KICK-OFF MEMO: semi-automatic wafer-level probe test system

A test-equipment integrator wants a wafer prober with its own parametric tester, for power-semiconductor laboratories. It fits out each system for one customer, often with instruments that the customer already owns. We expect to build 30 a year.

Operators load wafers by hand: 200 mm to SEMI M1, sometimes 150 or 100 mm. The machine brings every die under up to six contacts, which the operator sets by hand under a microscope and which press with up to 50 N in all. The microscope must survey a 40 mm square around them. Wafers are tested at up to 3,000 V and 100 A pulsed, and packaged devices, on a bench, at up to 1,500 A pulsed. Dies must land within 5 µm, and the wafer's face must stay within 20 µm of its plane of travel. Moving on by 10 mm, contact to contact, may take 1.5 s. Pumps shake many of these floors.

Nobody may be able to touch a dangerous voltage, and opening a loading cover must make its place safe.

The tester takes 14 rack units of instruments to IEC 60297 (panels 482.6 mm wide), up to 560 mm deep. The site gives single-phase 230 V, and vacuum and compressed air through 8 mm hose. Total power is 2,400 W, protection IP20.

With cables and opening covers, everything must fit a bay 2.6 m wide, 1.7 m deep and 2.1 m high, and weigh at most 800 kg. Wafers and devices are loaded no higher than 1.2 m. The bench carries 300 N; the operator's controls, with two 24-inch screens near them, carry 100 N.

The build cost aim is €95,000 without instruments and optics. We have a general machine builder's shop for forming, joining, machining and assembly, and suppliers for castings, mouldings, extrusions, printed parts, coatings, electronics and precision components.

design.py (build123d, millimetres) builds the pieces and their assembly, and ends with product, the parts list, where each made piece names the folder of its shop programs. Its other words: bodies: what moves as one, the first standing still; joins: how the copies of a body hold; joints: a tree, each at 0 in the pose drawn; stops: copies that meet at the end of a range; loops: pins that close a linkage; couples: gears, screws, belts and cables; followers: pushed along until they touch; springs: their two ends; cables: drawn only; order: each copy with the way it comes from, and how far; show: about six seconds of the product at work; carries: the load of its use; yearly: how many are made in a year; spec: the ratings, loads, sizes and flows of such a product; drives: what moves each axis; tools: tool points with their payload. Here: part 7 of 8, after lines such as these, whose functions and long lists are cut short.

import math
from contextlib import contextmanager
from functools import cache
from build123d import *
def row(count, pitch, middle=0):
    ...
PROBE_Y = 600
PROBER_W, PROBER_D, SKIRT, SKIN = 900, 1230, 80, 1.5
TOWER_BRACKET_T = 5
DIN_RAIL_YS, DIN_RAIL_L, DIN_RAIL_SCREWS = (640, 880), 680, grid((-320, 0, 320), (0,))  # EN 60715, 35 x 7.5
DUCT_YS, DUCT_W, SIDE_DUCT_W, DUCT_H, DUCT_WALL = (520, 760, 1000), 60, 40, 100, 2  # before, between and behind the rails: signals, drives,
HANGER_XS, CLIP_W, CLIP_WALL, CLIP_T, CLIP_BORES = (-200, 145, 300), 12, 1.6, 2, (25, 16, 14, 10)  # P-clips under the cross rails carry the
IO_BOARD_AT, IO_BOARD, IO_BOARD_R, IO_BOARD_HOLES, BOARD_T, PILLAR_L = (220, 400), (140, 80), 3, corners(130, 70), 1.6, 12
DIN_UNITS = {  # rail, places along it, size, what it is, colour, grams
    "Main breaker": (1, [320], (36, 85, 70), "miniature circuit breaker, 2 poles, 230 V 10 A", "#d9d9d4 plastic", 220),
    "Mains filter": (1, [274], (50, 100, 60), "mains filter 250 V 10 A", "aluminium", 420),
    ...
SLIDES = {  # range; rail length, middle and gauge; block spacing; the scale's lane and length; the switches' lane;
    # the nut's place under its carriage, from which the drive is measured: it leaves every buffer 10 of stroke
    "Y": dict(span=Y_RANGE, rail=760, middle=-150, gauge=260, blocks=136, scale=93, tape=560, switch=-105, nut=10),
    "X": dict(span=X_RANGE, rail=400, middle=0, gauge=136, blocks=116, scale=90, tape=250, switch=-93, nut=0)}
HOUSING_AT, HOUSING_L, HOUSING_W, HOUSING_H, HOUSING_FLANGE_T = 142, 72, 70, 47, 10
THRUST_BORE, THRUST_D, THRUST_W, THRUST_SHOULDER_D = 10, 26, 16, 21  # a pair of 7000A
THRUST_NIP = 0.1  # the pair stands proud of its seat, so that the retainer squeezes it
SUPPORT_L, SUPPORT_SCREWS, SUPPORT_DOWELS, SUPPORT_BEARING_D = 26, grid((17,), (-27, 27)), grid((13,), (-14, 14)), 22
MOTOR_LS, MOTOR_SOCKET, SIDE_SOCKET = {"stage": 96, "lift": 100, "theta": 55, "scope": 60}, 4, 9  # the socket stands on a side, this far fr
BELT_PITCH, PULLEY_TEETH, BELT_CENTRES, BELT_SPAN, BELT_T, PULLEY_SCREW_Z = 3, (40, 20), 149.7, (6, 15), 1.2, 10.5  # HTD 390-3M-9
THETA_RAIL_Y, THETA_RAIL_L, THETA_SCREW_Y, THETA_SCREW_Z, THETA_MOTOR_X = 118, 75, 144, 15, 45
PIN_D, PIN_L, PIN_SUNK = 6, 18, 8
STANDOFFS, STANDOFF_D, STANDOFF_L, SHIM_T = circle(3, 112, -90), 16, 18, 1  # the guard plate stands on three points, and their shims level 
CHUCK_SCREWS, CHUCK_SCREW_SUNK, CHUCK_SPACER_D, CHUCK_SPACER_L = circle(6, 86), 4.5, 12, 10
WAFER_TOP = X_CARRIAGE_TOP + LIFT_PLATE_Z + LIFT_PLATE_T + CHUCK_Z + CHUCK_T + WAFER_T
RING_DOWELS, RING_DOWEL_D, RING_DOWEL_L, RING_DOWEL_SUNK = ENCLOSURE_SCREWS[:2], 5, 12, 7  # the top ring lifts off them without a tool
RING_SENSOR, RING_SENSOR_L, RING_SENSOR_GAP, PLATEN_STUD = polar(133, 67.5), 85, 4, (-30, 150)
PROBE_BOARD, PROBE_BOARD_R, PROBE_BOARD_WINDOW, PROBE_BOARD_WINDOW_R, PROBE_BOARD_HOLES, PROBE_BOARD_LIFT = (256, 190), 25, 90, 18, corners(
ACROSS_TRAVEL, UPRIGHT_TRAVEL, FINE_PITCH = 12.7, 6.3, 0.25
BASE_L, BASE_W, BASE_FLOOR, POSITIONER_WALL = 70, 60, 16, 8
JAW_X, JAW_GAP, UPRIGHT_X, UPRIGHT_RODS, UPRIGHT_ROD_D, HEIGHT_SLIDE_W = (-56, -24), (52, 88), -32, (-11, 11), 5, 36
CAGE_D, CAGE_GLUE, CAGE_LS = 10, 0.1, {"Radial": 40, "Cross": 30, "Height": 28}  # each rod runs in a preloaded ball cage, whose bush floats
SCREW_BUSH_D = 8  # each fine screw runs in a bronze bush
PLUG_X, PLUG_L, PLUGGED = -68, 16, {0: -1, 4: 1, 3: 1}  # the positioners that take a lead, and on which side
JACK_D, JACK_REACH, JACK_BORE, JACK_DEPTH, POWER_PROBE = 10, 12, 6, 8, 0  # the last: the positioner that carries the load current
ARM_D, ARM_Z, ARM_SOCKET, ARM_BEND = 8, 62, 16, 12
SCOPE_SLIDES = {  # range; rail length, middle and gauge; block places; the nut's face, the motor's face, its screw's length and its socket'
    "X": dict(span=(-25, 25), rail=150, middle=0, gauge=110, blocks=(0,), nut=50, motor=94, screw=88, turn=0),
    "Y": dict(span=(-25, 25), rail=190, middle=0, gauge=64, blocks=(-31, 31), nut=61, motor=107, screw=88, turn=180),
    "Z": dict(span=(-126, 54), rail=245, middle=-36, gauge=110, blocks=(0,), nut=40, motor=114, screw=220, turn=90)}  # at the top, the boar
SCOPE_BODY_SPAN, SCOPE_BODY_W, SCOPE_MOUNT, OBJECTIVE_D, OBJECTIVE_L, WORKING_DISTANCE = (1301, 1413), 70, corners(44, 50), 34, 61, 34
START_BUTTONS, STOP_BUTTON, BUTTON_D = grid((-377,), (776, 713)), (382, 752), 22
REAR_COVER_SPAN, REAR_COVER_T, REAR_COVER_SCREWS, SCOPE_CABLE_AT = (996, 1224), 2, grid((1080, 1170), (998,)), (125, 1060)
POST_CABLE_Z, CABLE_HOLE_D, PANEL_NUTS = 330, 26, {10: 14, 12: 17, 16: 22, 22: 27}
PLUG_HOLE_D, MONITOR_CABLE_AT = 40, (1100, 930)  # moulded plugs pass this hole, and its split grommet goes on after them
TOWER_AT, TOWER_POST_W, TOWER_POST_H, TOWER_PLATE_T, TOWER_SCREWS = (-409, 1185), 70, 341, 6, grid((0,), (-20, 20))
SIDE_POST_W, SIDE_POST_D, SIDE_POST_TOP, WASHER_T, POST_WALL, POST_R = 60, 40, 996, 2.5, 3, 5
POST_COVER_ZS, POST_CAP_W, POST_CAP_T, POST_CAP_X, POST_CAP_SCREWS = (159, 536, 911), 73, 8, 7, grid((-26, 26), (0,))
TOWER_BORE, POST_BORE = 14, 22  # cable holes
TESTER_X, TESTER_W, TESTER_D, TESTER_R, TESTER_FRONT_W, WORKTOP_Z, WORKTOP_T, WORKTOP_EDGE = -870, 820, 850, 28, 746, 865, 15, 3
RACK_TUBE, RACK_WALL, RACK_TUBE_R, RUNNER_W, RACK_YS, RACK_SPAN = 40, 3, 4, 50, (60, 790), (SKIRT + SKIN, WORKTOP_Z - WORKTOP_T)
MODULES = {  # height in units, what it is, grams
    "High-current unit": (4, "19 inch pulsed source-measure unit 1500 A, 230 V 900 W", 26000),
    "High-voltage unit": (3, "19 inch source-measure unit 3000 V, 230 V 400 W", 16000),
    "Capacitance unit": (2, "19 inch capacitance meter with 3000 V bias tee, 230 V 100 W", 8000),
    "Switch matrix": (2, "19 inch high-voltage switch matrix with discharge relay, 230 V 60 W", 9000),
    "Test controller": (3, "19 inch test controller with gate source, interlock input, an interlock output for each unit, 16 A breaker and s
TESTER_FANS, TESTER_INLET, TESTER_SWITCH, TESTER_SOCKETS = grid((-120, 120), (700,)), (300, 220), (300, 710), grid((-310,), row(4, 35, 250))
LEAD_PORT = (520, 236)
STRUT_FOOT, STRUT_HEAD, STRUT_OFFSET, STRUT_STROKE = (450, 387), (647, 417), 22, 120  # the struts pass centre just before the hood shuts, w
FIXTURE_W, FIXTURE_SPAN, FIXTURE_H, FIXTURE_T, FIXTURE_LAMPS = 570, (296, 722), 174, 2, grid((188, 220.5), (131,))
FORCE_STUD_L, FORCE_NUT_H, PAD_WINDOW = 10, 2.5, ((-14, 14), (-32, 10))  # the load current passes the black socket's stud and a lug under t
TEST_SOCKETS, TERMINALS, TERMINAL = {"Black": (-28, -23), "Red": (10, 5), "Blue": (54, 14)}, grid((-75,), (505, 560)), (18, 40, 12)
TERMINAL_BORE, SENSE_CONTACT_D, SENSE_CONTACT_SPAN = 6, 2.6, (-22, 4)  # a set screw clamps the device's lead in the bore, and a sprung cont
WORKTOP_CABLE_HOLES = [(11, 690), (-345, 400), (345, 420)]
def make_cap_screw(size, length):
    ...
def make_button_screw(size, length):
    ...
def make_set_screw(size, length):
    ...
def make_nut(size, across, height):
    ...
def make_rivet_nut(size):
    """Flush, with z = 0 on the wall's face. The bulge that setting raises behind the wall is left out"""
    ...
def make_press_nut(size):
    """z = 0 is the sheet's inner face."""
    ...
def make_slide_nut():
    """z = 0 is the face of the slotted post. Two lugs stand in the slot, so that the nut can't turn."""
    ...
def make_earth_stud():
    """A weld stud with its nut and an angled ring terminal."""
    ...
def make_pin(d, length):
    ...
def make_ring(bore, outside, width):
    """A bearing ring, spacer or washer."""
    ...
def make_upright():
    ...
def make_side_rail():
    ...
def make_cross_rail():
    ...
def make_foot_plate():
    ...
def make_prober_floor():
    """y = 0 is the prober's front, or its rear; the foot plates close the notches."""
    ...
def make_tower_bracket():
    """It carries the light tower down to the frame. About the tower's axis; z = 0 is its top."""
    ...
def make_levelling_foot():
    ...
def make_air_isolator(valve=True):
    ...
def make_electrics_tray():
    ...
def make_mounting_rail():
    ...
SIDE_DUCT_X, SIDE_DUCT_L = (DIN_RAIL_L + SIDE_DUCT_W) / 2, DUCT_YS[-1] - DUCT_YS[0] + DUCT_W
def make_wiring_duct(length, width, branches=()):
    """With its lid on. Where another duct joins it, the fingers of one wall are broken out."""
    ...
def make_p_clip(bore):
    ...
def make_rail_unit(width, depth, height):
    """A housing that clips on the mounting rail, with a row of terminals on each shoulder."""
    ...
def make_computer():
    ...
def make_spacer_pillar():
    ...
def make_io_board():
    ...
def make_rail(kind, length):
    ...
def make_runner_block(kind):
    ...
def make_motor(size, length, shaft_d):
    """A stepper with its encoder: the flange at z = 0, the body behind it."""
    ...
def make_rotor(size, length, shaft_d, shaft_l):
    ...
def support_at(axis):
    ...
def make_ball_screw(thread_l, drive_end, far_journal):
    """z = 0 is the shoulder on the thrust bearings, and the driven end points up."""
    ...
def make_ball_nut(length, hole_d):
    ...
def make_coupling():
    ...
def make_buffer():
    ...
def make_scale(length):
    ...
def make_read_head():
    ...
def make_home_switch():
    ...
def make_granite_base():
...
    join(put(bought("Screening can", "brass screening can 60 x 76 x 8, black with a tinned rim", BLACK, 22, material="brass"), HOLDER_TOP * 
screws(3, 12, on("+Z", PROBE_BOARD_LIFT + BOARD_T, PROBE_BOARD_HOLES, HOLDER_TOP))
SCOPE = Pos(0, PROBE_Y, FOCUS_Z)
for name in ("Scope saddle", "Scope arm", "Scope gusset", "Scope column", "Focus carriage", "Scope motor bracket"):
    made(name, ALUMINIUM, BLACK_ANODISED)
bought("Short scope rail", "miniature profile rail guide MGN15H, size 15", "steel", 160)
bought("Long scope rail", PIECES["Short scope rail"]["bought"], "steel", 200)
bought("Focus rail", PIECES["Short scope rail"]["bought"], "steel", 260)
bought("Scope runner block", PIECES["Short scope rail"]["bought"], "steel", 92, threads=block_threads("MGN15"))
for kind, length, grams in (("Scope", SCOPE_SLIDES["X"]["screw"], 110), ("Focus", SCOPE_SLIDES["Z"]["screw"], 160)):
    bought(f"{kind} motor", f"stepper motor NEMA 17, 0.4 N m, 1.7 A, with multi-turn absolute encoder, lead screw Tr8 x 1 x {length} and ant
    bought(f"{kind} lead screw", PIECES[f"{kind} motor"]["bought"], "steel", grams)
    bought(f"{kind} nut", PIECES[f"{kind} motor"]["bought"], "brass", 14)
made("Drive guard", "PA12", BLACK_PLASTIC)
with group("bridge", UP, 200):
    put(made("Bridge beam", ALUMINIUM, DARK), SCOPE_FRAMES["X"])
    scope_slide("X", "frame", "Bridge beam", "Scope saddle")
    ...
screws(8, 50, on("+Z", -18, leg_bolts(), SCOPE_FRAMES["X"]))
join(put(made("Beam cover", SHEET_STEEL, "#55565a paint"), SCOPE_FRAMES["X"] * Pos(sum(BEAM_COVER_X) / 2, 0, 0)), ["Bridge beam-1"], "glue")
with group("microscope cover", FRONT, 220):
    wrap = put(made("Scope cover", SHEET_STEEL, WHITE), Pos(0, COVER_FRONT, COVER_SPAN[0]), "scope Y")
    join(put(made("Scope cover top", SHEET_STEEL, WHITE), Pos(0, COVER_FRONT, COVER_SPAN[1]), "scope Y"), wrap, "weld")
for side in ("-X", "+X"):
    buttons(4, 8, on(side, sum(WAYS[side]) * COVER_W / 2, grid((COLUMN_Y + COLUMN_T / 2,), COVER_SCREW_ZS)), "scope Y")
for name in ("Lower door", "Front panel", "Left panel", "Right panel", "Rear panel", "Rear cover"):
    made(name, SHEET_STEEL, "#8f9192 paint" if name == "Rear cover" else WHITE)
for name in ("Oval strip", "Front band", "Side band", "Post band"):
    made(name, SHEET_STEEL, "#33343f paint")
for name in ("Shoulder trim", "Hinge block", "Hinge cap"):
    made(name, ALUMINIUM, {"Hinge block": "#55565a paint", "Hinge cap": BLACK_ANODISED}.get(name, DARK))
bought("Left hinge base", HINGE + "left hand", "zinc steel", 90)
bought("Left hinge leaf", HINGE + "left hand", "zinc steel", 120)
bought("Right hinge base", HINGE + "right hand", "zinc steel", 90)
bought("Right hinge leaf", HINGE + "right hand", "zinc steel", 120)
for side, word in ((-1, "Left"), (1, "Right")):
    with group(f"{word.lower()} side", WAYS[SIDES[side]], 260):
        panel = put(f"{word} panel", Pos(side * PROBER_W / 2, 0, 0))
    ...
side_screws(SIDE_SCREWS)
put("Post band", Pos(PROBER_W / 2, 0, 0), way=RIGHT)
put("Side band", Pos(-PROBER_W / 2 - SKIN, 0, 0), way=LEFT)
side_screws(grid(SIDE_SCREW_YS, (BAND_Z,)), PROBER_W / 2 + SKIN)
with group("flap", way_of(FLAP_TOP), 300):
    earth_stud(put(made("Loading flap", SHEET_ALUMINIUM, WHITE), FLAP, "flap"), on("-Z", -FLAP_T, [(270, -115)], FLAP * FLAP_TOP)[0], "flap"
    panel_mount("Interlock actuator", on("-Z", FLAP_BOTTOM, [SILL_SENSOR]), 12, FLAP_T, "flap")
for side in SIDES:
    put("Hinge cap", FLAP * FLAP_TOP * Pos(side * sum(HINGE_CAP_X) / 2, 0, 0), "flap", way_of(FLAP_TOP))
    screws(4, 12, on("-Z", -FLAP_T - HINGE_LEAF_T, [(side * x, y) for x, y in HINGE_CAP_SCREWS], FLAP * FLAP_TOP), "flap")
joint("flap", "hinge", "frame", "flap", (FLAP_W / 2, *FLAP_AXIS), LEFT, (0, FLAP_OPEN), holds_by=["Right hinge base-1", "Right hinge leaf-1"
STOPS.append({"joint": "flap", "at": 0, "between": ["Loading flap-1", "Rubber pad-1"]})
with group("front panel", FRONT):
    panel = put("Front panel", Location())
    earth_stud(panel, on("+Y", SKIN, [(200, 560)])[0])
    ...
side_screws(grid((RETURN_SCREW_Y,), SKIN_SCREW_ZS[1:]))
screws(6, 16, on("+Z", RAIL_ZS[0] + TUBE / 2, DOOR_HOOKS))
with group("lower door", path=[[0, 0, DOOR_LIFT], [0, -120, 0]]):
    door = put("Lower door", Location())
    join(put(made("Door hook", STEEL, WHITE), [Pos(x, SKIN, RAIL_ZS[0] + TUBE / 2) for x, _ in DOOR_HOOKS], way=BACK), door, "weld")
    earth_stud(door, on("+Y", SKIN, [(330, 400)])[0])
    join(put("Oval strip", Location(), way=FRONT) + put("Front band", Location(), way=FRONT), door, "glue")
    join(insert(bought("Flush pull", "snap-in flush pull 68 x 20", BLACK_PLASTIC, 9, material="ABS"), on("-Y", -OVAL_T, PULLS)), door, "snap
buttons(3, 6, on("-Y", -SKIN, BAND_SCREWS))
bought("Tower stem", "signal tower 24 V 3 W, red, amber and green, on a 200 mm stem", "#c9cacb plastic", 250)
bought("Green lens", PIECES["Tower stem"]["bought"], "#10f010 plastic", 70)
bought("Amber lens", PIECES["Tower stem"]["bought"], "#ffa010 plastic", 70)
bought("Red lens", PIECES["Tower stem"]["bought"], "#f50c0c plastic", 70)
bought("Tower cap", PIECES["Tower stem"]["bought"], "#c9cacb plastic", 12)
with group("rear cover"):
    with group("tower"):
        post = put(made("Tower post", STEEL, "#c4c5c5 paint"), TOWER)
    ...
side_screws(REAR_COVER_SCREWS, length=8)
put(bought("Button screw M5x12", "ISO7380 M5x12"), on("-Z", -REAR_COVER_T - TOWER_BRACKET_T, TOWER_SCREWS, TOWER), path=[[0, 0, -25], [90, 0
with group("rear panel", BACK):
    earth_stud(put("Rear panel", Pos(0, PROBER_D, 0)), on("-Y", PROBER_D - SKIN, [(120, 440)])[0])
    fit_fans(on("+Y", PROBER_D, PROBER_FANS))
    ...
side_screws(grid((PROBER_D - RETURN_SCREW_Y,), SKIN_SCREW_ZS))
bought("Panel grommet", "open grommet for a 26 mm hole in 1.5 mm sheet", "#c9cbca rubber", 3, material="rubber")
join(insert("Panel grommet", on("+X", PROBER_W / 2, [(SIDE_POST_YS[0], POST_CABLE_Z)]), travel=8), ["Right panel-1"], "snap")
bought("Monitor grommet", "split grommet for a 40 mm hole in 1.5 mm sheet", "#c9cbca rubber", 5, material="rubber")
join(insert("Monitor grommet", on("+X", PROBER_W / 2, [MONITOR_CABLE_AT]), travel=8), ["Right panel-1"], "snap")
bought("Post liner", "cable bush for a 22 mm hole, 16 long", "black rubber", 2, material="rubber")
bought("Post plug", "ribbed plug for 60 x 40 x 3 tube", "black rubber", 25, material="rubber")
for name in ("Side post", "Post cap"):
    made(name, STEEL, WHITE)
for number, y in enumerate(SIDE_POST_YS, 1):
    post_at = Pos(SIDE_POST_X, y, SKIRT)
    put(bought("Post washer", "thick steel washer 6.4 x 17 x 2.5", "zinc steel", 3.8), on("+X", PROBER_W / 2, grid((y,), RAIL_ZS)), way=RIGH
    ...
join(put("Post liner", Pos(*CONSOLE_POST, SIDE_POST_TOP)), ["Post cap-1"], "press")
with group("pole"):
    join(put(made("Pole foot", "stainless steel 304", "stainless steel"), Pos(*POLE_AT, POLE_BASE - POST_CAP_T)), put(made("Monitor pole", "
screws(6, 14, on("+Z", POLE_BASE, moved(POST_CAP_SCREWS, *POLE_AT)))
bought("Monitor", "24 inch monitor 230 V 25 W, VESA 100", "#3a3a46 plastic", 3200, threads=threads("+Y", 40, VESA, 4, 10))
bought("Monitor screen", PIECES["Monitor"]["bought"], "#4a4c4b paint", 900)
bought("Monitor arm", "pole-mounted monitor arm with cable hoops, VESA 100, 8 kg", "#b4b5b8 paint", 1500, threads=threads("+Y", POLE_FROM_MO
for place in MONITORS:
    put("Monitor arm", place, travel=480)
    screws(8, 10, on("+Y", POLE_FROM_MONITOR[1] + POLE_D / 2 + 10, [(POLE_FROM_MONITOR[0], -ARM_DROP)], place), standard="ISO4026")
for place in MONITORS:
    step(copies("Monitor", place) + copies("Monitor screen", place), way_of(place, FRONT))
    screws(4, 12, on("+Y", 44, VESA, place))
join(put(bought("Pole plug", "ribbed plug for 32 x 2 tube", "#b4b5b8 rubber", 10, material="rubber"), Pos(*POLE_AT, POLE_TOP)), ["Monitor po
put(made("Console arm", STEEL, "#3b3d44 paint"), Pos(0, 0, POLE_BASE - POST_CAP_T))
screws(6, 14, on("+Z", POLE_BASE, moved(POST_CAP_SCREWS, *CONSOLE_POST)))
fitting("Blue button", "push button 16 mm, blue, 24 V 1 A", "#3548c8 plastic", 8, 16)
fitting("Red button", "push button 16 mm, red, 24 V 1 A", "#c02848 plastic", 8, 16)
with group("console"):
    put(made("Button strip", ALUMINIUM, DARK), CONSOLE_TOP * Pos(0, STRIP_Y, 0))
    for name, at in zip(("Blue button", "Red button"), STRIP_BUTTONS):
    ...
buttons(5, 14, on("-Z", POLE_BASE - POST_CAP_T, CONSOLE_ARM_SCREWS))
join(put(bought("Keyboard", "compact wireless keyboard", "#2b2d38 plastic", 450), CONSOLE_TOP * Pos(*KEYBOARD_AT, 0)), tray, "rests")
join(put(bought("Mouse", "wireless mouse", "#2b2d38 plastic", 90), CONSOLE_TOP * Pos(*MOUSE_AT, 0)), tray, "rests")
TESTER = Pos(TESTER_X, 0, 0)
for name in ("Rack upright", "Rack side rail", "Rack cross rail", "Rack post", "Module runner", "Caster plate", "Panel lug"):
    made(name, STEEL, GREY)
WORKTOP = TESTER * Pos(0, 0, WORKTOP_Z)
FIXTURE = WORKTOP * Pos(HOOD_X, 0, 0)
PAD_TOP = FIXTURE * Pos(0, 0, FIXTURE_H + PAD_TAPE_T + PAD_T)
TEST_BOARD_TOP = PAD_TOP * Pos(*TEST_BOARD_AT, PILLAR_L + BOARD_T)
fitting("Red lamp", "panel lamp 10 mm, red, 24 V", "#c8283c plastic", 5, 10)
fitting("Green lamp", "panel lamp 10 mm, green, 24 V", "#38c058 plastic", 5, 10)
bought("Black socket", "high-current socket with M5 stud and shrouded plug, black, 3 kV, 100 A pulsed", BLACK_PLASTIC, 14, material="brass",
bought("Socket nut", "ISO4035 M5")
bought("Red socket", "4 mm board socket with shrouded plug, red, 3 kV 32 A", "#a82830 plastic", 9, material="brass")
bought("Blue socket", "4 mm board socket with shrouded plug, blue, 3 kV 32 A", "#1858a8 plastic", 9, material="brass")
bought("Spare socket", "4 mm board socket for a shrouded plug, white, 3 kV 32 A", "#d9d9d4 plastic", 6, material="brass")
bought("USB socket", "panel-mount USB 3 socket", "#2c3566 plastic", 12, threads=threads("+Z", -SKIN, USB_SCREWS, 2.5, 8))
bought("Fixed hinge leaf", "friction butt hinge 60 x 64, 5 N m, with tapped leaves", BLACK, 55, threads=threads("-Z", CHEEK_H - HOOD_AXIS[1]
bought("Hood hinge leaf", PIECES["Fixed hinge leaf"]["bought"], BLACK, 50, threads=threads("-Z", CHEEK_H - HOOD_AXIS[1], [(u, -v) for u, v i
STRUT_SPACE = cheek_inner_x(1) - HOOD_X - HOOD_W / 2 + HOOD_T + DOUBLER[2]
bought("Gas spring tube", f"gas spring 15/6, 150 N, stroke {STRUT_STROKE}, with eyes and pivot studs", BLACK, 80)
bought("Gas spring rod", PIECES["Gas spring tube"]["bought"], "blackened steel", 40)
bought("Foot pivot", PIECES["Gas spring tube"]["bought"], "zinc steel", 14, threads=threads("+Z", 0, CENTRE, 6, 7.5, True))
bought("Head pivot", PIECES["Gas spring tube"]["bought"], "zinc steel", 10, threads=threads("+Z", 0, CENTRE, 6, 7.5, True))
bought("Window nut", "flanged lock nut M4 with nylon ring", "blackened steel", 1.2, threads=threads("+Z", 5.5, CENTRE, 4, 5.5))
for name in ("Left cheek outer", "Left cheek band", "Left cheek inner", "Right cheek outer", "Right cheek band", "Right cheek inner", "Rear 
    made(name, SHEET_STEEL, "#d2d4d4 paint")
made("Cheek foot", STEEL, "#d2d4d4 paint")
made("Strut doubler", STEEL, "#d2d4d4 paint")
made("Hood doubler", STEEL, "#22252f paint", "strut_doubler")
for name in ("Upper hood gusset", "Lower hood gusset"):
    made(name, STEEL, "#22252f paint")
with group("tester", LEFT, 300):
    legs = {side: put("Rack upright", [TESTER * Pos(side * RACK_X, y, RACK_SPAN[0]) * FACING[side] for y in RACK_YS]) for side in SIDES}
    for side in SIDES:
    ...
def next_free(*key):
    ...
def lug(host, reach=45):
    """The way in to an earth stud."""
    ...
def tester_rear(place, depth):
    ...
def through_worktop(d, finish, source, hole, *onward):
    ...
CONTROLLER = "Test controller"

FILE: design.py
for x, z in FIXTURE_LAMPS:
    through_worktop(4, SIGNAL, CONTROLLER, 0, *via(FIXTURE, (x, FIXTURE_SPAN[0] + 80, z), (x, FIXTURE_SPAN[0] + 18, z)))
through_worktop(8, POWER, "Switch matrix", 0, *via(TEST_BOARD_TOP, (0, -6, -90), (0, -6, -BOARD_T)))
through_worktop(5.5, POWER, "Switch matrix", 0, *via(FORCE_LUG, (33, 0, 90), (33, 0, 3), (15, 0, 3)))
for place, at in zip(CURRENT_LUGS, TERMINALS):  # force, and the Kelvin lead beside it
    through_worktop(8, POWER, "High-current unit", 0, *via(place, (55, 0, 90), (55, 0, 4.2), (15, 0, 4.2)))
    through_worktop(3, SIGNAL, "High-current unit", 0, *via(PAD_TOP, (*at, -90), (*at, SENSE_CONTACT_SPAN[0])))


def from_earth_bar(height, *onward):
    y = row(10, 10)[next_free("Earth bar")]
    cable(3, EARTH, *via(EARTH_BAR, (0, y, 10), (0, y, height - point_of(EARTH_BAR)[2])), *onward)


from_earth_bar(260, point_of(TESTER, (-320, 520, 260)), *lug("Tester front-1"))
from_earth_bar(230, *via(TESTER, (-345, 400, 400)), *via(WORKTOP, (*WORKTOP_CABLE_HOLES[1], -60), (*WORKTOP_CABLE_HOLES[1], 60)), *lug("Left cheek inner-1"))
from_earth_bar(230, point_of(TESTER, (-323, 560, 400)), *lug("Worktop-1")[1:])
from_earth_bar(230, *via(TESTER, (-300, 690, 400), (-300, 690, RACK_SPAN[1] - 45), (*WORKTOP_CABLE_HOLES[0], RACK_SPAN[1] - 45)), point_of(WORKTOP, (*WORKTOP_CABLE_HOLES[0], 50)), *lug("Fixture box-1", 60))
from_earth_bar(230, *lug("Tester side-1"))
from_earth_bar(230, point_of(TESTER, (-300, 700, 300)), *lug("Tester side-2", 90))
from_earth_bar(230, *lug("Tester back-1", 90))
from_earth_bar(190, *reversed(tester_rear((TESTER_INLET[0] + 7, TESTER_INLET[1]), 40)))
cable(3, POWER, *reversed(lug("Rear wall-1", 40)), "hood", *lug("Hood-1", 30))  # the hood's earth strap, in a black sleeve

# The three test leads, from the test board through the right cheek to the probe arms
LEAD_ROUTES = {  # finish, height of the bow, place in the grommets, positioner, and the run over the deck
    "Black": ("#17181b rubber", 88, (-5, -3), 0, [(-330, 440, 1084), (-220, 350, 1086), (-100, 370, 1084)]),
    "Red": ("#b3262b rubber", 70, (0, 5), 4, [(-300, 525, 1088)]),
    "Blue": ("#1858a8 rubber", 54, (5, -3), 3, [(-330, 650, 1094), (-240, 665, 1090)])}
for colour, (finish, bow, (v, w), positioner, run) in LEAD_ROUTES.items():
    (x, y), side = TEST_SOCKETS[colour], PLUGGED[positioner]
    port = [(at, LEAD_PORT[0] + v, LEAD_PORT[1] + w) for at in (cheek_inner_x(1) - 40, TESTER_W / 2 + 60)]
    cable(4, finish, *via(TEST_BOARD_TOP, (x, y, 36), (x, y, bow), (x + 130, y, bow)), *via(WORKTOP, *port), *run,
          f"probe {positioner + 1} height", *via(POSITIONERS[positioner], (PLUG_X, side * 70, ARM_Z), (PLUG_X, side * (JACK_REACH + PLUG_L), ARM_Z)), bend=200)

if __name__ == "__main__":
    assembly = Compound(children=[
        *[place * make_upright() for place in PLACES["Upright"]],  # Upright
        *[place * make_side_rail() for place in PLACES["Side rail"]],  # Side rail
        *[place * make_cross_rail() for place in PLACES["Cross rail"]],  # Cross rail
        *[place * make_foot_plate() for place in PLACES["Foot plate"]],  # Foot plate
        PLACES["Tower bracket"][0] * make_tower_bracket(),  # Tower bracket-1
        *[place * make_prober_floor() for place in PLACES["Prober floor"]],  # Prober floor
        *[place * make_earth_stud() for place in PLACES["Earth stud"]],  # Earth stud
        *[place * make_rivet_nut(5) for place in PLACES["Rivet nut M5"]],  # Rivet nut M5
        *[place * make_rivet_nut(6) for place in PLACES["Rivet nut M6"]],  # Rivet nut M6
        *[place * make_nut(16, 24, 14.8) for place in PLACES["Foot nut"]],  # Foot nut
        *[place * make_levelling_foot() for place in PLACES["Levelling foot"]],  # Levelling foot
        PLACES["Electrics tray"][0] * make_electrics_tray(),  # Electrics tray-1
        *[place * make_press_nut(4) for place in PLACES["Press nut M4"]],  # Press nut M4
        *[place * make_mounting_rail() for place in PLACES["Mounting rail"]],  # Mounting rail
        *[place * make_wiring_duct(DIN_RAIL_L, DUCT_W) for place in PLACES["Wiring duct"]],  # Wiring duct
        *[place * make_wiring_duct(SIDE_DUCT_L, SIDE_DUCT_W, tuple(y - DUCT_YS[1] for y in DUCT_YS)) for place in PLACES["Side duct"]],  # Side duct
        *[place * make_p_clip(CLIP_BORES[0]) for place in PLACES["P-clip 25"]],  # P-clip 25
        *[place * make_button_screw(4, 6) for place in PLACES["Button screw M4x6"]],  # Button screw M4x6
        PLACES["Main breaker"][0] * make_rail_unit(*DIN_UNITS["Main breaker"][2]),  # Main breaker-1
        PLACES["Mains filter"][0] * make_rail_unit(*DIN_UNITS["Mains filter"][2]),  # Mains filter-1
        *[place * make_rail_unit(*DIN_UNITS["Contactor"][2]) for place in PLACES["Contactor"]],  # Contactor
        PLACES["Drive supply"][0] * make_rail_unit(*DIN_UNITS["Drive supply"][2]),  # Drive supply-1
        PLACES["Control supply"][0] * make_rail_unit(*DIN_UNITS["Control supply"][2]),  # Control supply-1
        PLACES["Safety relay"][0] * make_rail_unit(*DIN_UNITS["Safety relay"][2]),  # Safety relay-1
        PLACES["Terminal block"][0] * make_rail_unit(*DIN_UNITS["Terminal block"][2]),  # Terminal block-1
        PLACES["Mains terminals"][0] * make_rail_unit(*DIN_UNITS["Mains terminals"][2]),  # Mains terminals-1
        PLACES["Drive terminals"][0] * make_rail_unit(*DIN_UNITS["Drive terminals"][2]),  # Drive terminals-1
        PLACES["Safety terminals"][0] * make_rail_unit(*DIN_UNITS["Safety terminals"][2]),  # Safety terminals-1
        PLACES["Valve block"][0] * make_rail_unit(*DIN_UNITS["Valve block"][2]),  # Valve block-1
        PLACES["Air regulator"][0] * make_rail_unit(*DIN_UNITS["Air regulator"][2]),  # Air regulator-1
        *[place * make_rail_unit(*DIN_UNITS["Stepper driver"][2]) for place in PLACES["Stepper driver"]],  # Stepper driver
        PLACES["Earth block"][0] * make_rail_unit(*DIN_UNITS["Earth block"][2]),  # Earth block-1
        PLACES["Motion controller"][0] * make_rail_unit(*DIN_UNITS["Motion controller"][2]),  # Motion controller-1
        PLACES["Computer"][0] * make_computer(),  # Computer-1
        *[place * make_button_screw(4, 8) for place in PLACES["Button screw M4x8"]],  # Button screw M4x8
        *[place * make_spacer_pillar() for place in PLACES["Spacer pillar"]],  # Spacer pillar
        *[place * make_cap_screw(3, 6) for place in PLACES["Cap screw M3x6"]],  # Cap screw M3x6
        PLACES["IO board"][0] * make_io_board(),  # IO board-1
        *[place * make_button_screw(6, 12) for place in PLACES["Button screw M6x12"]],  # Button screw M6x12
        *[place * make_air_isolator() for place in PLACES["Air isolator"]],  # Air isolator
        PLACES["Slave isolator"][0] * make_air_isolator(False),  # Slave isolator-1
        *[place * make_cap_screw(6, 16) for place in PLACES["Cap screw M6x16"]],  # Cap screw M6x16
        PLACES["Granite base"][0] * make_granite_base(),  # Granite base-1
        *[place * make_cable_clamp() for place in PLACES["Cable clamp"]],  # Cable clamp
        *[place * make_clamp_pad() for place in PLACES["Clamp pad"]],  # Clamp pad
        *[place * make_cap_screw(4, 20) for place in PLACES["Cap screw M4x20"]],  # Cap screw M4x20
        *[place * make_rail("HG15", SLIDES["Y"]["rail"]) for place in PLACES["Y rail"]],  # Y rail

        *[place * make_runner_block("HG15") for place in PLACES["Y runner block"]],  # Y runner block
        PLACES["Y ball screw"][0] * make_ball_screw(HOUSING_AT - THRUST_NIP - support_at("Y") + 1, 42, 9),  # Y ball screw-1
        PLACES["Y ball nut"][0] * make_ball_nut(35, 4.5),  # Y ball nut-1
        *[place * make_nut_bracket() for place in PLACES["Nut bracket"]],  # Nut bracket
        *[place * make_cap_screw(4, 16) for place in PLACES["Cap screw M4x16"]],  # Cap screw M4x16
        *[place * make_bearing_retainer() for place in PLACES["Bearing retainer"]],  # Bearing retainer
        *[place * make_ring(THRUST_BORE, 17.9, THRUST_W) for place in PLACES["Thrust bearing inner ring"]],  # Thrust bearing inner ring
        *[place * make_ring(18, THRUST_D, THRUST_W) for place in PLACES["Thrust bearing outer ring"]],  # Thrust bearing outer ring
        *[place * make_nut(THRUST_BORE, 14, 8) for place in PLACES["Bearing lock nut"]],  # Bearing lock nut
        *[place * make_screw_housing() for place in PLACES["Screw housing"]],  # Screw housing
        *[place * make_button_screw(4, 12) for place in PLACES["Button screw M4x12"]],  # Button screw M4x12
        *[place * make_coupling() for place in PLACES["Coupling"]],  # Coupling
        *[place * make_motor(57, MOTOR_LS["stage"], 8) for place in PLACES["Stage motor"]],  # Stage motor
        *[place * make_rotor(57, MOTOR_LS["stage"], 8, 21) for place in PLACES["Stage motor rotor"]],  # Stage motor rotor
        *[place * make_cap_screw(4, 12) for place in PLACES["Cap screw M4x12"]],  # Cap screw M4x12
        *[place * make_cap_screw(3, 10) for place in PLACES["Cap screw M3x10"]],  # Cap screw M3x10
        *[place * make_ring(8, 12.5, 7) for place in PLACES["Floating bearing inner ring"]],  # Floating bearing inner ring
        *[place * make_ring(12.6, SUPPORT_BEARING_D, 7) for place in PLACES["Floating bearing outer ring"]],  # Floating bearing outer ring
        *[place * make_screw_support() for place in PLACES["Screw support"]],  # Screw support
        *[place * make_buffer() for place in PLACES["Buffer"]],  # Buffer
        *[place * make_cap_screw(6, 45) for place in PLACES["Cap screw M6x45"]],  # Cap screw M6x45
        *[place * make_home_switch() for place in PLACES["Home switch"]],  # Home switch
        *[place * make_cap_screw(3, 14) for place in PLACES["Cap screw M3x14"]],  # Cap screw M3x14
        PLACES["Y scale"][0] * make_scale(SLIDES["Y"]["tape"]),  # Y scale-1
        PLACES["Y read head"][0] * make_read_head(),  # Y read head-1
        PLACES["Y carriage"][0] * make_y_carriage(),  # Y carriage-1
        *[place * make_cap_screw(4, 25) for place in PLACES["Cap screw M4x25"]],  # Cap screw M4x25
        *[place * make_cap_screw(5, 16) for place in PLACES["Cap screw M5x16"]],  # Cap screw M5x16
        PLACES["Y cable shelf"][0] * make_y_cable_shelf(),  # Y cable shelf-1
        *[place * make_shelf_gusset() for place in PLACES["Shelf gusset"]],  # Shelf gusset
        *[place * make_button_screw(4, 8) for place in PLACES["Shelf screw with thread lock"]],  # Shelf screw with thread lock
        *[place * make_rail("HG15", SLIDES["X"]["rail"]) for place in PLACES["X rail"]],  # X rail
        *[place * make_runner_block("HG15") for place in PLACES["X runner block"]],  # X runner block
        PLACES["X ball screw"][0] * make_ball_screw(HOUSING_AT - THRUST_NIP - support_at("X") + 1, 42, 9),  # X ball screw-1
        PLACES["X ball nut"][0] * make_ball_nut(35, 4.5),  # X ball nut-1
        PLACES["X scale"][0] * make_scale(SLIDES["X"]["tape"]),  # X scale-1
        PLACES["X read head"][0] * make_read_head(),  # X read head-1
        PLACES["X carriage"][0] * make_x_carriage(),  # X carriage-1
        PLACES["X cable shelf"][0] * make_x_cable_shelf(),  # X cable shelf-1
        PLACES["Z ball screw"][0] * make_ball_screw(53, 39, 0),  # Z ball screw-1
        PLACES["Lift housing"][0] * make_lift_housing(),  # Lift housing-1
        PLACES["Z ball nut"][0] * make_ball_nut(28, 4),  # Z ball nut-1
        PLACES["Lift motor"][0] * make_motor(42, MOTOR_LS["lift"], 5),  # Lift motor-1
        PLACES["Lift motor rotor"][0] * make_rotor(42, MOTOR_LS["lift"], 5, 24),  # Lift motor rotor-1
        *[place * make_ring(3.2, 12, 1) for place in PLACES["Motor washer"]],  # Motor washer
        *[place * make_cap_screw(3, 12) for place in PLACES["Cap screw M3x12"]],  # Cap screw M3x12
        PLACES["Screw pulley"][0] * make_pulley(PULLEY_TEETH[0], 8),  # Screw pulley-1
        *[place * make_set_screw(3, 5) for place in PLACES["Set screw M3x5"]],  # Set screw M3x5
        PLACES["Motor pulley"][0] * make_pulley(PULLEY_TEETH[1], 5),  # Motor pulley-1
        PLACES["Lift belt"][0] * make_lift_belt(),  # Lift belt-1
        *[place * make_ball_bushing() for place in PLACES["Ball bushing"]],  # Ball bushing
        *[place * make_cap_screw(4, 14) for place in PLACES["Cap screw M4x14"]],  # Cap screw M4x14
        PLACES["Lift plate"][0] * make_lift_plate(),  # Lift plate-1
        *[place * make_guide_shaft() for place in PLACES["Guide shaft"]],  # Guide shaft
        PLACES["Theta rail"][0] * make_rail("MGN9", THETA_RAIL_L),  # Theta rail-1
        PLACES["Theta runner block"][0] * make_runner_block("MGN9"),  # Theta runner block-1
        PLACES["Theta motor bracket"][0] * make_theta_motor_bracket(),  # Theta motor bracket-1
        PLACES["Theta motor"][0] * make_motor(28, MOTOR_LS["theta"], 5),  # Theta motor-1
        PLACES["Theta lead screw"][0] * make_rotor(28, MOTOR_LS["theta"], 5, 56),  # Theta lead screw-1
        *[place * make_cap_screw(2.5, 12) for place in PLACES["Cap screw M2.5x12"]],  # Cap screw M2.5x12
        PLACES["Theta pusher"][0] * make_theta_pusher(),  # Theta pusher-1
        PLACES["Theta nut"][0] * make_theta_nut(),  # Theta nut-1
        *[place * make_cap_screw(2.5, 8) for place in PLACES["Cap screw M2.5x8"]],  # Cap screw M2.5x8
        *[place * make_cap_screw(2.5, 20) for place in PLACES["Cap screw M2.5x20"]],  # Cap screw M2.5x20
        *[place * make_pin(PIN_D, PIN_L) for place in PLACES["Dowel"]],  # Dowel
        *[place * make_lift_stop() for place in PLACES["Lift stop"]],  # Lift stop
        PLACES["Theta outer ring"][0] * make_theta_outer_ring(),  # Theta outer ring-1
        PLACES["Theta inner ring"][0] * make_theta_inner_ring(),  # Theta inner ring-1
        PLACES["Theta table"][0] * make_theta_table(),  # Theta table-1
        PLACES["Spring plunger"][0] * make_spring_plunger(),  # Spring plunger-1
        PLACES["Chuck top"][0] * make_chuck_top(),  # Chuck top-1
        *[place * make_ring(4.3, CHUCK_SPACER_D, CHUCK_SPACER_L) for place in PLACES["Chuck spacer"]],  # Chuck spacer
        PLACES["Guard plate"][0] * make_guard_plate(),  # Guard plate-1
        *[place * make_ring(6.4, STANDOFF_D - 1, SHIM_T) for place in PLACES["Levelling shim"]],  # Levelling shim
        *[place * make_ring(6.4, STANDOFF_D, STANDOFF_L) for place in PLACES["Standoff"]],  # Standoff
        *[place * make_cap_screw(4, 20) for place in PLACES["Insulating screw"]],  # Insulating screw
        *[place * make_hose_nipple() for place in PLACES["Hose nipple"]],  # Hose nipple
        PLACES["Drain lug"][0] * make_cable_lug(4, 8, 5.5),  # Drain lug-1
        *[place * make_cap_screw(4, 8) for place in PLACES["Cap screw M4x8"]],  # Cap screw M4x8
        PLACES["Guard lug"][0] * make_cable_lug(3, 5.5, 3.4),  # Guard lug-1
        PLACES["Sense lug"][0] * make_cable_lug(4, 8, 3.4),  # Sense lug-1
        PLACES["Earth lug"][0] * make_cable_lug(4, 8, 4),  # Earth lug-1
        *[place * make_cap_screw(6, 35) for place in PLACES["Standoff screw"]],  # Standoff screw
        PLACES["Wafer"][0] * make_wafer(),  # Wafer-1
        *[place * make_deck_post() for place in PLACES["Deck post"]],  # Deck post
        *[place * make_cap_screw(8, 80) for place in PLACES["Cap screw M8x80"]],  # Cap screw M8x80
        *[place * make_cap_screw(10, 80) for place in PLACES["Cap screw M10x80"]],  # Cap screw M10x80
        PLACES["Deck"][0] * make_deck(),  # Deck-1
        *[place * make_earth_stud() for place in PLACES["Aluminium earth stud"]],  # Aluminium earth stud
        PLACES["Platen"][0] * make_platen(),  # Platen-1
        PLACES["Probe enclosure"][0] * make_probe_enclosure(),  # Probe enclosure-1
        *[place * make_pin(RING_DOWEL_D, RING_DOWEL_L) for place in PLACES["Ring dowel"]],  # Ring dowel
        PLACES["Ring sensor"][0] * make_pin(12, RING_SENSOR_L),  # Ring sensor-1
        *[place * make_cap_screw(5, 20) for place in PLACES["Cap screw M5x20"]],  # Cap screw M5x20
        *[place * make_bridge_leg() for place in PLACES["Bridge leg"]],  # Bridge leg
        *[place * make_cap_screw(8, 25) for place in PLACES["Cap screw M8x25"]],  # Cap screw M8x25
        *[place * make_cap_screw(10, 25) for place in PLACES["Cap screw M10x25"]],  # Cap screw M10x25
        *[place * make_cap_screw(5, 25) for place in PLACES["Cap screw M5x25"]],  # Cap screw M5x25
        *[place * make_positioner_base() for place in PLACES["Positioner base"]],  # Positioner base
        *[place * make_magnetic_base() for place in PLACES["Magnetic base"]],  # Magnetic base
        *[place * make_magnet_lever() for place in PLACES["Magnet lever"]],  # Magnet lever
        *[place * make_cap_screw(3, 8) for place in PLACES["Cap screw M3x8"]],  # Cap screw M3x8
        *[place * make_ring(6, SCREW_BUSH_D, POSITIONER_WALL) for place in PLACES["Screw bush"]],  # Screw bush
        *[place * make_radial_slide() for place in PLACES["Radial slide"]],  # Radial slide
        *[place * make_return_spring() for place in PLACES["Return spring"]],  # Return spring
        *[place * make_pin(6, BASE_L) for place in PLACES["Radial rod"]],  # Radial rod
        *[place * make_ring(6, CAGE_D, CAGE_LS["Radial"]) for place in PLACES["Radial cage"]],  # Radial cage
        *[place * make_fine_screw(fine_screw_length(ACROSS_TRAVEL)) for place in PLACES["Fine screw"]],  # Fine screw
        *[place * make_radial_knob() for place in PLACES["Radial knob"]],  # Radial knob
        *[place * make_cross_slide() for place in PLACES["Cross slide"]],  # Cross slide
        *[place * make_pin(6, BASE_W) for place in PLACES["Cross rod"]],  # Cross rod
        *[place * make_ring(6, CAGE_D, CAGE_LS["Cross"]) for place in PLACES["Cross cage"]],  # Cross cage
        *[place * make_cross_knob() for place in PLACES["Cross knob"]],  # Cross knob
        *[place * make_height_slide() for place in PLACES["Height slide"]],  # Height slide
        *[place * make_height_spring() for place in PLACES["Height spring"]],  # Height spring
        *[place * make_pin(UPRIGHT_ROD_D, 50) for place in PLACES["Height rod"]],  # Height rod
        *[place * make_ring(UPRIGHT_ROD_D, CAGE_D, CAGE_LS["Height"]) for place in PLACES["Height cage"]],  # Height cage
        *[place * make_fine_screw(fine_screw_length(UPRIGHT_TRAVEL)) for place in PLACES["Short fine screw"]],  # Short fine screw
        *[place * make_height_knob() for place in PLACES["Height knob"]],  # Height knob
        *[place * make_probe_arm() for place in PLACES["Probe arm"]],  # Probe arm
        *[place * make_set_screw(4, 16) for place in PLACES["Set screw M4x16"]],  # Set screw M4x16
        *[place * make_needle() for place in PLACES["Needle"]],  # Needle
        PLACES["Power probe"][0] * make_power_probe(),  # Power probe-1
        *[place * make_lead_plug() for place in PLACES["Lead plug"]],  # Lead plug
        PLACES["Top ring"][0] * make_top_ring(),  # Top ring-1
        PLACES["Well sleeve"][0] * make_well_sleeve(),  # Well sleeve-1
        PLACES["Well cup"][0] * make_well_cup(),  # Well cup-1
        PLACES["Well window"][0] * make_well_window(),  # Well window-1
        *[place * make_holder_post() for place in PLACES["Holder post"]],  # Holder post
        PLACES["Board holder"][0] * make_board_holder(),  # Board holder-1
        *[place * make_thumb_screw() for place in PLACES["Thumb screw"]],  # Thumb screw
        *[place * make_ring(3.2, 6, PROBE_BOARD_LIFT) for place in PLACES["Board spacer"]],  # Board spacer
        PLACES["Probe board"][0] * make_probe_board(),  # Probe board-1
        PLACES["Screening can"][0] * make_screening_can(),  # Screening can-1
        PLACES["Bridge beam"][0] * make_bridge_beam(),  # Bridge beam-1
        PLACES["Beam cover"][0] * make_beam_cover(),  # Beam cover-1
        *[place * make_rail("MGN15", SCOPE_SLIDES["X"]["rail"]) for place in PLACES["Short scope rail"]],  # Short scope rail
        *[place * make_runner_block("MGN15") for place in PLACES["Scope runner block"]],  # Scope runner block
        PLACES["Scope saddle"][0] * make_scope_saddle(),  # Scope saddle-1
        *[place * make_scope_nut() for place in PLACES["Scope nut"]],  # Scope nut
        *[place * make_drive_guard() for place in PLACES["Drive guard"]],  # Drive guard
        *[place * make_cap_screw(3, 20) for place in PLACES["Cap screw M3x20"]],  # Cap screw M3x20
        *[place * make_scope_motor_bracket() for place in PLACES["Scope motor bracket"]],  # Scope motor bracket
        *[place * make_motor(42, MOTOR_LS["scope"], 8) for place in PLACES["Scope motor"]],  # Scope motor
        *[place * make_rotor(42, MOTOR_LS["scope"], 8, SCOPE_SLIDES["X"]["screw"]) for place in PLACES["Scope lead screw"]],  # Scope lead screw
        *[place * make_rail("MGN15", SCOPE_SLIDES["Y"]["rail"]) for place in PLACES["Long scope rail"]],  # Long scope rail
        *[place * make_rail("MGN15", SCOPE_SLIDES["Z"]["rail"]) for place in PLACES["Focus rail"]],  # Focus rail
        PLACES["Scope arm"][0] * make_scope_arm(),  # Scope arm-1
        PLACES["Scope gusset"][0] * make_scope_gusset(),  # Scope gusset-1
        PLACES["Scope column"][0] * make_scope_column(),  # Scope column-1
        *[place * make_cap_screw(6, 25) for place in PLACES["Cap screw M6x25"]],  # Cap screw M6x25
        PLACES["Focus carriage"][0] * make_focus_carriage(),  # Focus carriage-1
        PLACES["Cable mast"][0] * make_cable_mast(),  # Cable mast-1
        PLACES["Lead bracket"][0] * make_lead_bracket(),  # Lead bracket-1
        PLACES["P-clip 16"][0] * make_p_clip(CLIP_BORES[1]),  # P-clip 16-1
        *[place * make_p_clip(CLIP_BORES[2]) for place in PLACES["P-clip 14"]],  # P-clip 14
        *[place * make_p_clip(CLIP_BORES[3]) for place in PLACES["P-clip 10"]],  # P-clip 10
        *[place * make_button_screw(5, 6) for place in PLACES["Button screw M5x6"]],  # Button screw M5x6
        PLACES["Microscope"][0] * make_microscope(),  # Microscope-1
        PLACES["Camera"][0] * make_camera(),  # Camera-1
        PLACES["Lamp"][0] * make_lamp(),  # Lamp-1
        PLACES["Objective"][0] * make_objective(),  # Objective-1
        PLACES["Focus lead screw"][0] * make_rotor(42, MOTOR_LS["scope"], 8, SCOPE_SLIDES["Z"]["screw"]),  # Focus lead screw-1
        PLACES["Focus motor"][0] * make_motor(42, MOTOR_LS["scope"], 8),  # Focus motor-1
        PLACES["Focus nut"][0] * make_scope_nut(),  # Focus nut-1
        *[place * make_cap_screw(8, 50) for place in PLACES["Cap screw M8x50"]],  # Cap screw M8x50
        PLACES["Scope cover"][0] * make_scope_cover(),  # Scope cover-1
        PLACES["Scope cover top"][0] * make_scope_cover_top(),  # Scope cover top-1
        PLACES["Left panel"][0] * make_left_panel(),  # Left panel-1
        *[place * make_shoulder_bracket() for place in PLACES["Shoulder bracket"]],  # Shoulder bracket
        *[place * make_hinge_block() for place in PLACES["Hinge block"]],  # Hinge block
        PLACES["Left hinge base"][0] * make_hinge_base(-1),  # Left hinge base-1
        PLACES["Left hinge leaf"][0] * make_hinge_leaf(-1),  # Left hinge leaf-1
        PLACES["Right panel"][0] * make_right_panel(),  # Right panel-1
        PLACES["Right hinge base"][0] * make_hinge_base(1),  # Right hinge base-1
        PLACES["Right hinge leaf"][0] * make_hinge_leaf(1),  # Right hinge leaf-1
        *[place * make_button_screw(5, 10) for place in PLACES["Button screw M5x10"]],  # Button screw M5x10
        PLACES["Side band"][0] * make_side_band(),  # Side band-1
        PLACES["Post band"][0] * make_post_band(),  # Post band-1
        PLACES["Loading flap"][0] * make_loading_flap(),  # Loading flap-1
        *[place * make_hinge_cap() for place in PLACES["Hinge cap"]],  # Hinge cap
        PLACES["Front panel"][0] * make_front_panel(),  # Front panel-1
        *[place * make_press_nut(3) for place in PLACES["Press nut M3"]],  # Press nut M3
        *[place * make_shoulder_trim() for place in PLACES["Shoulder trim"]],  # Shoulder trim
        *[place * make_cap_screw(5, 10) for place in PLACES["Cap screw M5x10"]],  # Cap screw M5x10
        *[place * make_push_button(BUTTON_D) for place in PLACES["Computer button"]],  # Computer button
        *[place * make_nut(22, PANEL_NUTS[22], 3) for place in PLACES["Panel nut M22"]],  # Panel nut M22
        *[place * make_push_button(BUTTON_D) for place in PLACES["Power button"]],  # Power button
        PLACES["Stop guard"][0] * make_stop_guard(),  # Stop guard-1
        *[place * make_stop_button() for place in PLACES["Stop button"]],  # Stop button
        *[place * make_interlock_part(35) for place in PLACES["Interlock sensor"]],  # Interlock sensor
        *[place * make_interlock_part(14) for place in PLACES["Interlock actuator"]],  # Interlock actuator
        *[place * make_nut(12, PANEL_NUTS[12], 3) for place in PLACES["Panel nut M12"]],  # Panel nut M12
        *[place * make_rubber_pad() for place in PLACES["Rubber pad"]],  # Rubber pad
        PLACES["Front band"][0] * make_front_band(),  # Front band-1
        *[place * make_button_screw(3, 6) for place in PLACES["Button screw M3x6"]],  # Button screw M3x6
        PLACES["Lower door"][0] * make_lower_door(),  # Lower door-1
        *[place * make_door_hook() for place in PLACES["Door hook"]],  # Door hook
        PLACES["Oval strip"][0] * make_oval_strip(),  # Oval strip-1
        *[place * make_flush_pull() for place in PLACES["Flush pull"]],  # Flush pull
        PLACES["Tower post"][0] * make_tower_post(),  # Tower post-1
        *[place * make_tower_plate() for place in PLACES["Tower plate"]],  # Tower plate
        *[place * make_liner(TOWER_BORE, TOWER_PLATE_T, REAR_COVER_T + TOWER_BRACKET_T) for place in PLACES["Tower liner"]],  # Tower liner
        PLACES["Cable tab"][0] * make_cable_tab(),  # Cable tab-1
        PLACES["Tower stem"][0] * make_tower_stem(),  # Tower stem-1
        PLACES["Green lens"][0] * make_tower_lens(1),  # Green lens-1
        PLACES["Amber lens"][0] * make_tower_lens(2),  # Amber lens-1
        PLACES["Red lens"][0] * make_tower_lens(3),  # Red lens-1
        PLACES["Tower cap"][0] * make_tower_cap(),  # Tower cap-1
        PLACES["Rear cover"][0] * make_rear_cover(),  # Rear cover-1
        *[place * make_press_nut(5) for place in PLACES["Press nut M5"]],  # Press nut M5
        PLACES["Grommet"][0] * make_grommet(REAR_COVER_T, PLUG_HOLE_D),  # Grommet-1
        *[place * make_button_screw(5, 8) for place in PLACES["Button screw M5x8"]],  # Button screw M5x8
        *[place * make_button_screw(5, 12) for place in PLACES["Button screw M5x12"]],  # Button screw M5x12
        PLACES["Rear panel"][0] * make_rear_panel(),  # Rear panel-1
        *[place * make_fan() for place in PLACES["Fan"]],  # Fan
        *[place * make_button_screw(4, 35) for place in PLACES["Button screw M4x35"]],  # Button screw M4x35
        *[place * make_nut(4, 7, 5) for place in PLACES["Fan nut"]],  # Fan nut
        *[place * make_button_screw(4, 10) for place in PLACES["Button screw M4x10"]],  # Button screw M4x10
        *[place * make_mains_inlet() for place in PLACES["Mains inlet"]],  # Mains inlet
        *[place * make_main_switch() for place in PLACES["Main switch"]],  # Main switch
        *[place * make_panel_socket() for place in PLACES["Triaxial socket"]],  # Triaxial socket
        *[place * make_nut(16, PANEL_NUTS[16], 3) for place in PLACES["Panel nut M16"]],  # Panel nut M16
        *[place * make_panel_socket() for place in PLACES["Link socket"]],  # Link socket
        *[place * make_hose_port() for place in PLACES["Hose port"]],  # Hose port
        *[place * make_grommet(SKIN) for place in PLACES["Panel grommet"]],  # Panel grommet
        PLACES["Monitor grommet"][0] * make_grommet(SKIN, PLUG_HOLE_D),  # Monitor grommet-1

        *[place * make_ring(6.4, 17, WASHER_T) for place in PLACES["Post washer"]],  # Post washer
        *[place * make_side_post() for place in PLACES["Side post"]],  # Side post
        *[place * make_post_plug() for place in PLACES["Post plug"]],  # Post plug
        *[place * make_post_cap() for place in PLACES["Post cap"]],  # Post cap
        *[place * make_cap_screw(6, 20) for place in PLACES["Cap screw M6x20"]],  # Cap screw M6x20
        PLACES["Post liner"][0] * make_liner(POST_BORE, POST_CAP_T, POST_CAP_T),  # Post liner-1
        *[place * make_post_cover() for place in PLACES["Post cover"]],  # Post cover
        PLACES["Pole foot"][0] * make_pole_foot(),  # Pole foot-1
        PLACES["Monitor pole"][0] * make_monitor_pole(),  # Monitor pole-1
        *[place * make_cap_screw(6, 14) for place in PLACES["Cap screw M6x14"]],  # Cap screw M6x14
        *[place * make_monitor_arm() for place in PLACES["Monitor arm"]],  # Monitor arm
        *[place * make_set_screw(8, 10) for place in PLACES["Set screw M8x10"]],  # Set screw M8x10
        *[place * make_monitor() for place in PLACES["Monitor"]],  # Monitor
        *[place * make_monitor_screen() for place in PLACES["Monitor screen"]],  # Monitor screen
        PLACES["Pole plug"][0] * make_pole_plug(),  # Pole plug-1
        PLACES["Console arm"][0] * make_console_arm(),  # Console arm-1
        PLACES["Button strip"][0] * make_button_strip(),  # Button strip-1
        PLACES["Blue button"][0] * make_short_button(),  # Blue button-1
        PLACES["Red button"][0] * make_short_button(),  # Red button-1
        PLACES["Joystick"][0] * make_joystick(),  # Joystick-1
        *[place * make_button_screw(3, 8) for place in PLACES["Button screw M3x8"]],  # Button screw M3x8
        PLACES["Console tray"][0] * make_console_tray(),  # Console tray-1
        *[place * make_button_screw(4, 20) for place in PLACES["Button screw M4x20"]],  # Button screw M4x20
        *[place * make_button_screw(5, 14) for place in PLACES["Button screw M5x14"]],  # Button screw M5x14
        PLACES["Keyboard"][0] * make_keyboard(),  # Keyboard-1
        PLACES["Mouse"][0] * make_mouse(),  # Mouse-1
        *[place * make_rack_upright() for place in PLACES["Rack upright"]],  # Rack upright
        *[place * make_rack_side_rail() for place in PLACES["Rack side rail"]],  # Rack side rail
        *[place * make_rack_cross_rail() for place in PLACES["Rack cross rail"]],  # Rack cross rail
        *[place * make_rack_post() for place in PLACES["Rack post"]],  # Rack post
        *[place * make_caster_plate() for place in PLACES["Caster plate"]],  # Caster plate
        *[place * make_panel_lug() for place in PLACES["Panel lug"]],  # Panel lug
        PLACES["Tester floor"][0] * make_tester_floor(),  # Tester floor-1
        *[place * make_slide_nut() for place in PLACES["Slide nut"]],  # Slide nut
        *[place * make_module_runner() for place in PLACES["Module runner"]],  # Module runner
        *[place * make_caster_body() for place in PLACES["Caster body"]],  # Caster body
        *[place * make_caster_wheel() for place in PLACES["Caster wheel"]],  # Caster wheel
        *[place * make_caster_jack() for place in PLACES["Caster jack"]],  # Caster jack
        *[place * make_button_screw(6, 10) for place in PLACES["Button screw M6x10"]],  # Button screw M6x10
        PLACES["Earth bar"][0] * make_earth_bar(),  # Earth bar-1
        PLACES["High-current unit"][0] * make_module(MODULES["High-current unit"][0]),  # High-current unit-1
        PLACES["High-voltage unit"][0] * make_module(MODULES["High-voltage unit"][0]),  # High-voltage unit-1
        PLACES["Capacitance unit"][0] * make_module(MODULES["Capacitance unit"][0]),  # Capacitance unit-1
        PLACES["Switch matrix"][0] * make_module(MODULES["Switch matrix"][0]),  # Switch matrix-1
        PLACES["Test controller"][0] * make_module(MODULES["Test controller"][0]),  # Test controller-1
        PLACES["Worktop"][0] * make_worktop(),  # Worktop-1
        *[place * make_cap_screw(5, 8) for place in PLACES["Cap screw M5x8"]],  # Cap screw M5x8
        *[place * make_fixture_bar() for place in PLACES["Fixture bar"]],  # Fixture bar
        PLACES["Fixture box"][0] * make_fixture_box(),  # Fixture box-1
        PLACES["Pad tape"][0] * make_pad_tape(),  # Pad tape-1
        PLACES["Fixture pad"][0] * make_fixture_pad(),  # Fixture pad-1
        PLACES["Red lamp"][0] * make_indicator(),  # Red lamp-1
        *[place * make_nut(10, PANEL_NUTS[10], 3) for place in PLACES["Panel nut M10"]],  # Panel nut M10
        PLACES["Green lamp"][0] * make_indicator(),  # Green lamp-1
        *[place * make_current_terminal() for place in PLACES["Current terminal"]],  # Current terminal
        *[place * make_sense_contact() for place in PLACES["Sense contact"]],  # Sense contact
        *[place * make_set_screw(5, 6) for place in PLACES["Set screw M5x6"]],  # Set screw M5x6
        *[place * make_cable_lug(5, 10, 8) for place in PLACES["Current lug"]],  # Current lug
        PLACES["Test board"][0] * make_test_board(),  # Test board-1
        PLACES["Black socket"][0] * make_test_socket(5, FORCE_STUD_L),  # Black socket-1
        *[place * make_nut(5, 8, FORCE_NUT_H) for place in PLACES["Socket nut"]],  # Socket nut
        PLACES["Force lug"][0] * make_cable_lug(5, 10, 5.5),  # Force lug-1
        PLACES["Red socket"][0] * make_test_socket(),  # Red socket-1
        PLACES["Blue socket"][0] * make_test_socket(),  # Blue socket-1
        *[place * make_spare_socket() for place in PLACES["Spare socket"]],  # Spare socket
        PLACES["Rear wall"][0] * make_rear_wall(),  # Rear wall-1
        *[place * make_wall_rib() for place in PLACES["Wall rib"]],  # Wall rib
        PLACES["Wall rail"][0] * make_wall_rail(),  # Wall rail-1
        PLACES["Slot plug"][0] * make_slot_plug(),  # Slot plug-1
        PLACES["Left cheek inner"][0] * make_left_cheek_inner(),  # Left cheek inner-1
        *[place * make_cheek_foot() for place in PLACES["Cheek foot"]],  # Cheek foot
        *[place * make_strut_doubler() for place in PLACES["Strut doubler"]],  # Strut doubler
        PLACES["Left cheek band"][0] * make_left_cheek_band(),  # Left cheek band-1
        PLACES["Left cheek outer"][0] * make_left_cheek_outer(),  # Left cheek outer-1
        PLACES["Right cheek inner"][0] * make_right_cheek_inner(),  # Right cheek inner-1
        PLACES["Right cheek band"][0] * make_right_cheek_band(),  # Right cheek band-1
        PLACES["Right cheek outer"][0] * make_right_cheek_outer(),  # Right cheek outer-1
        PLACES["Stop disc"][0] * make_ring(BUTTON_D + 0.3, 60, 1.5),  # Stop disc-1
        *[place * make_usb_socket() for place in PLACES["USB socket"]],  # USB socket
        *[place * make_button_screw(2.5, 6) for place in PLACES["Button screw M2.5x6"]],  # Button screw M2.5x6
        *[place * make_butt_hinge_leaf(1) for place in PLACES["Fixed hinge leaf"]],  # Fixed hinge leaf
        *[place * make_butt_hinge_leaf(-1) for place in PLACES["Hood hinge leaf"]],  # Hood hinge leaf
        PLACES["Hood"][0] * make_hood(),  # Hood-1
        *[place * make_strut_doubler() for place in PLACES["Hood doubler"]],  # Hood doubler
        *[place * make_upper_hood_gusset() for place in PLACES["Upper hood gusset"]],  # Upper hood gusset
        *[place * make_lower_hood_gusset() for place in PLACES["Lower hood gusset"]],  # Lower hood gusset
        PLACES["Hood window"][0] * make_hood_window(),  # Hood window-1
        *[place * make_window_nut() for place in PLACES["Window nut"]],  # Window nut
        PLACES["Hood handle"][0] * make_hood_handle(),  # Hood handle-1
        *[place * make_gas_spring_rod() for place in PLACES["Gas spring rod"]],  # Gas spring rod
        *[place * make_gas_spring_tube() for place in PLACES["Gas spring tube"]],  # Gas spring tube
        *[place * make_strut_pivot(STRUT_OFFSET) for place in PLACES["Foot pivot"]],  # Foot pivot
        *[place * make_strut_pivot(STRUT_OFFSET - STRUT_SPACE) for place in PLACES["Head pivot"]],  # Head pivot
        *[place * make_cap_screw(6, 10) for place in PLACES["Cap screw M6x10"]],  # Cap screw M6x10
        *[place * make_tester_side() for place in PLACES["Tester side"]],  # Tester side
        PLACES["Tester front"][0] * make_tester_front(),  # Tester front-1
        *[place * make_panel_stiffener() for place in PLACES["Panel stiffener"]],  # Panel stiffener
        PLACES["Tester back"][0] * make_tester_back(),  # Tester back-1
    ])

product = {
    "name": "Wafer-level automated probe test system", "yearly": 30,
    "pieces": PIECES, "bodies": BODIES, "joins": JOINS, "order": ORDER,
    "joints": JOINTS, "couples": COUPLES, "loops": LOOPS, "stops": STOPS, "followers": FOLLOWERS, "springs": SPRINGS, "drives": DRIVES,
    "tools": [{"on": "Chuck top-1", "at": [0, PROBE_Y, WAFER_TOP], "payload_kg": 5},  # a wafer and 50 N from the needles
              {"on": "Objective-1", "at": point_of(SCOPE, (0, 0, OBJECTIVE_SEAT - OBJECTIVE_L)), "payload_kg": 0.5}],
    "carries": [{"on": ["Chuck top-1"], "newtons": 50}, {"on": ["Console tray-1"], "newtons": 100}, {"on": ["Worktop-1"], "newtons": 300}],
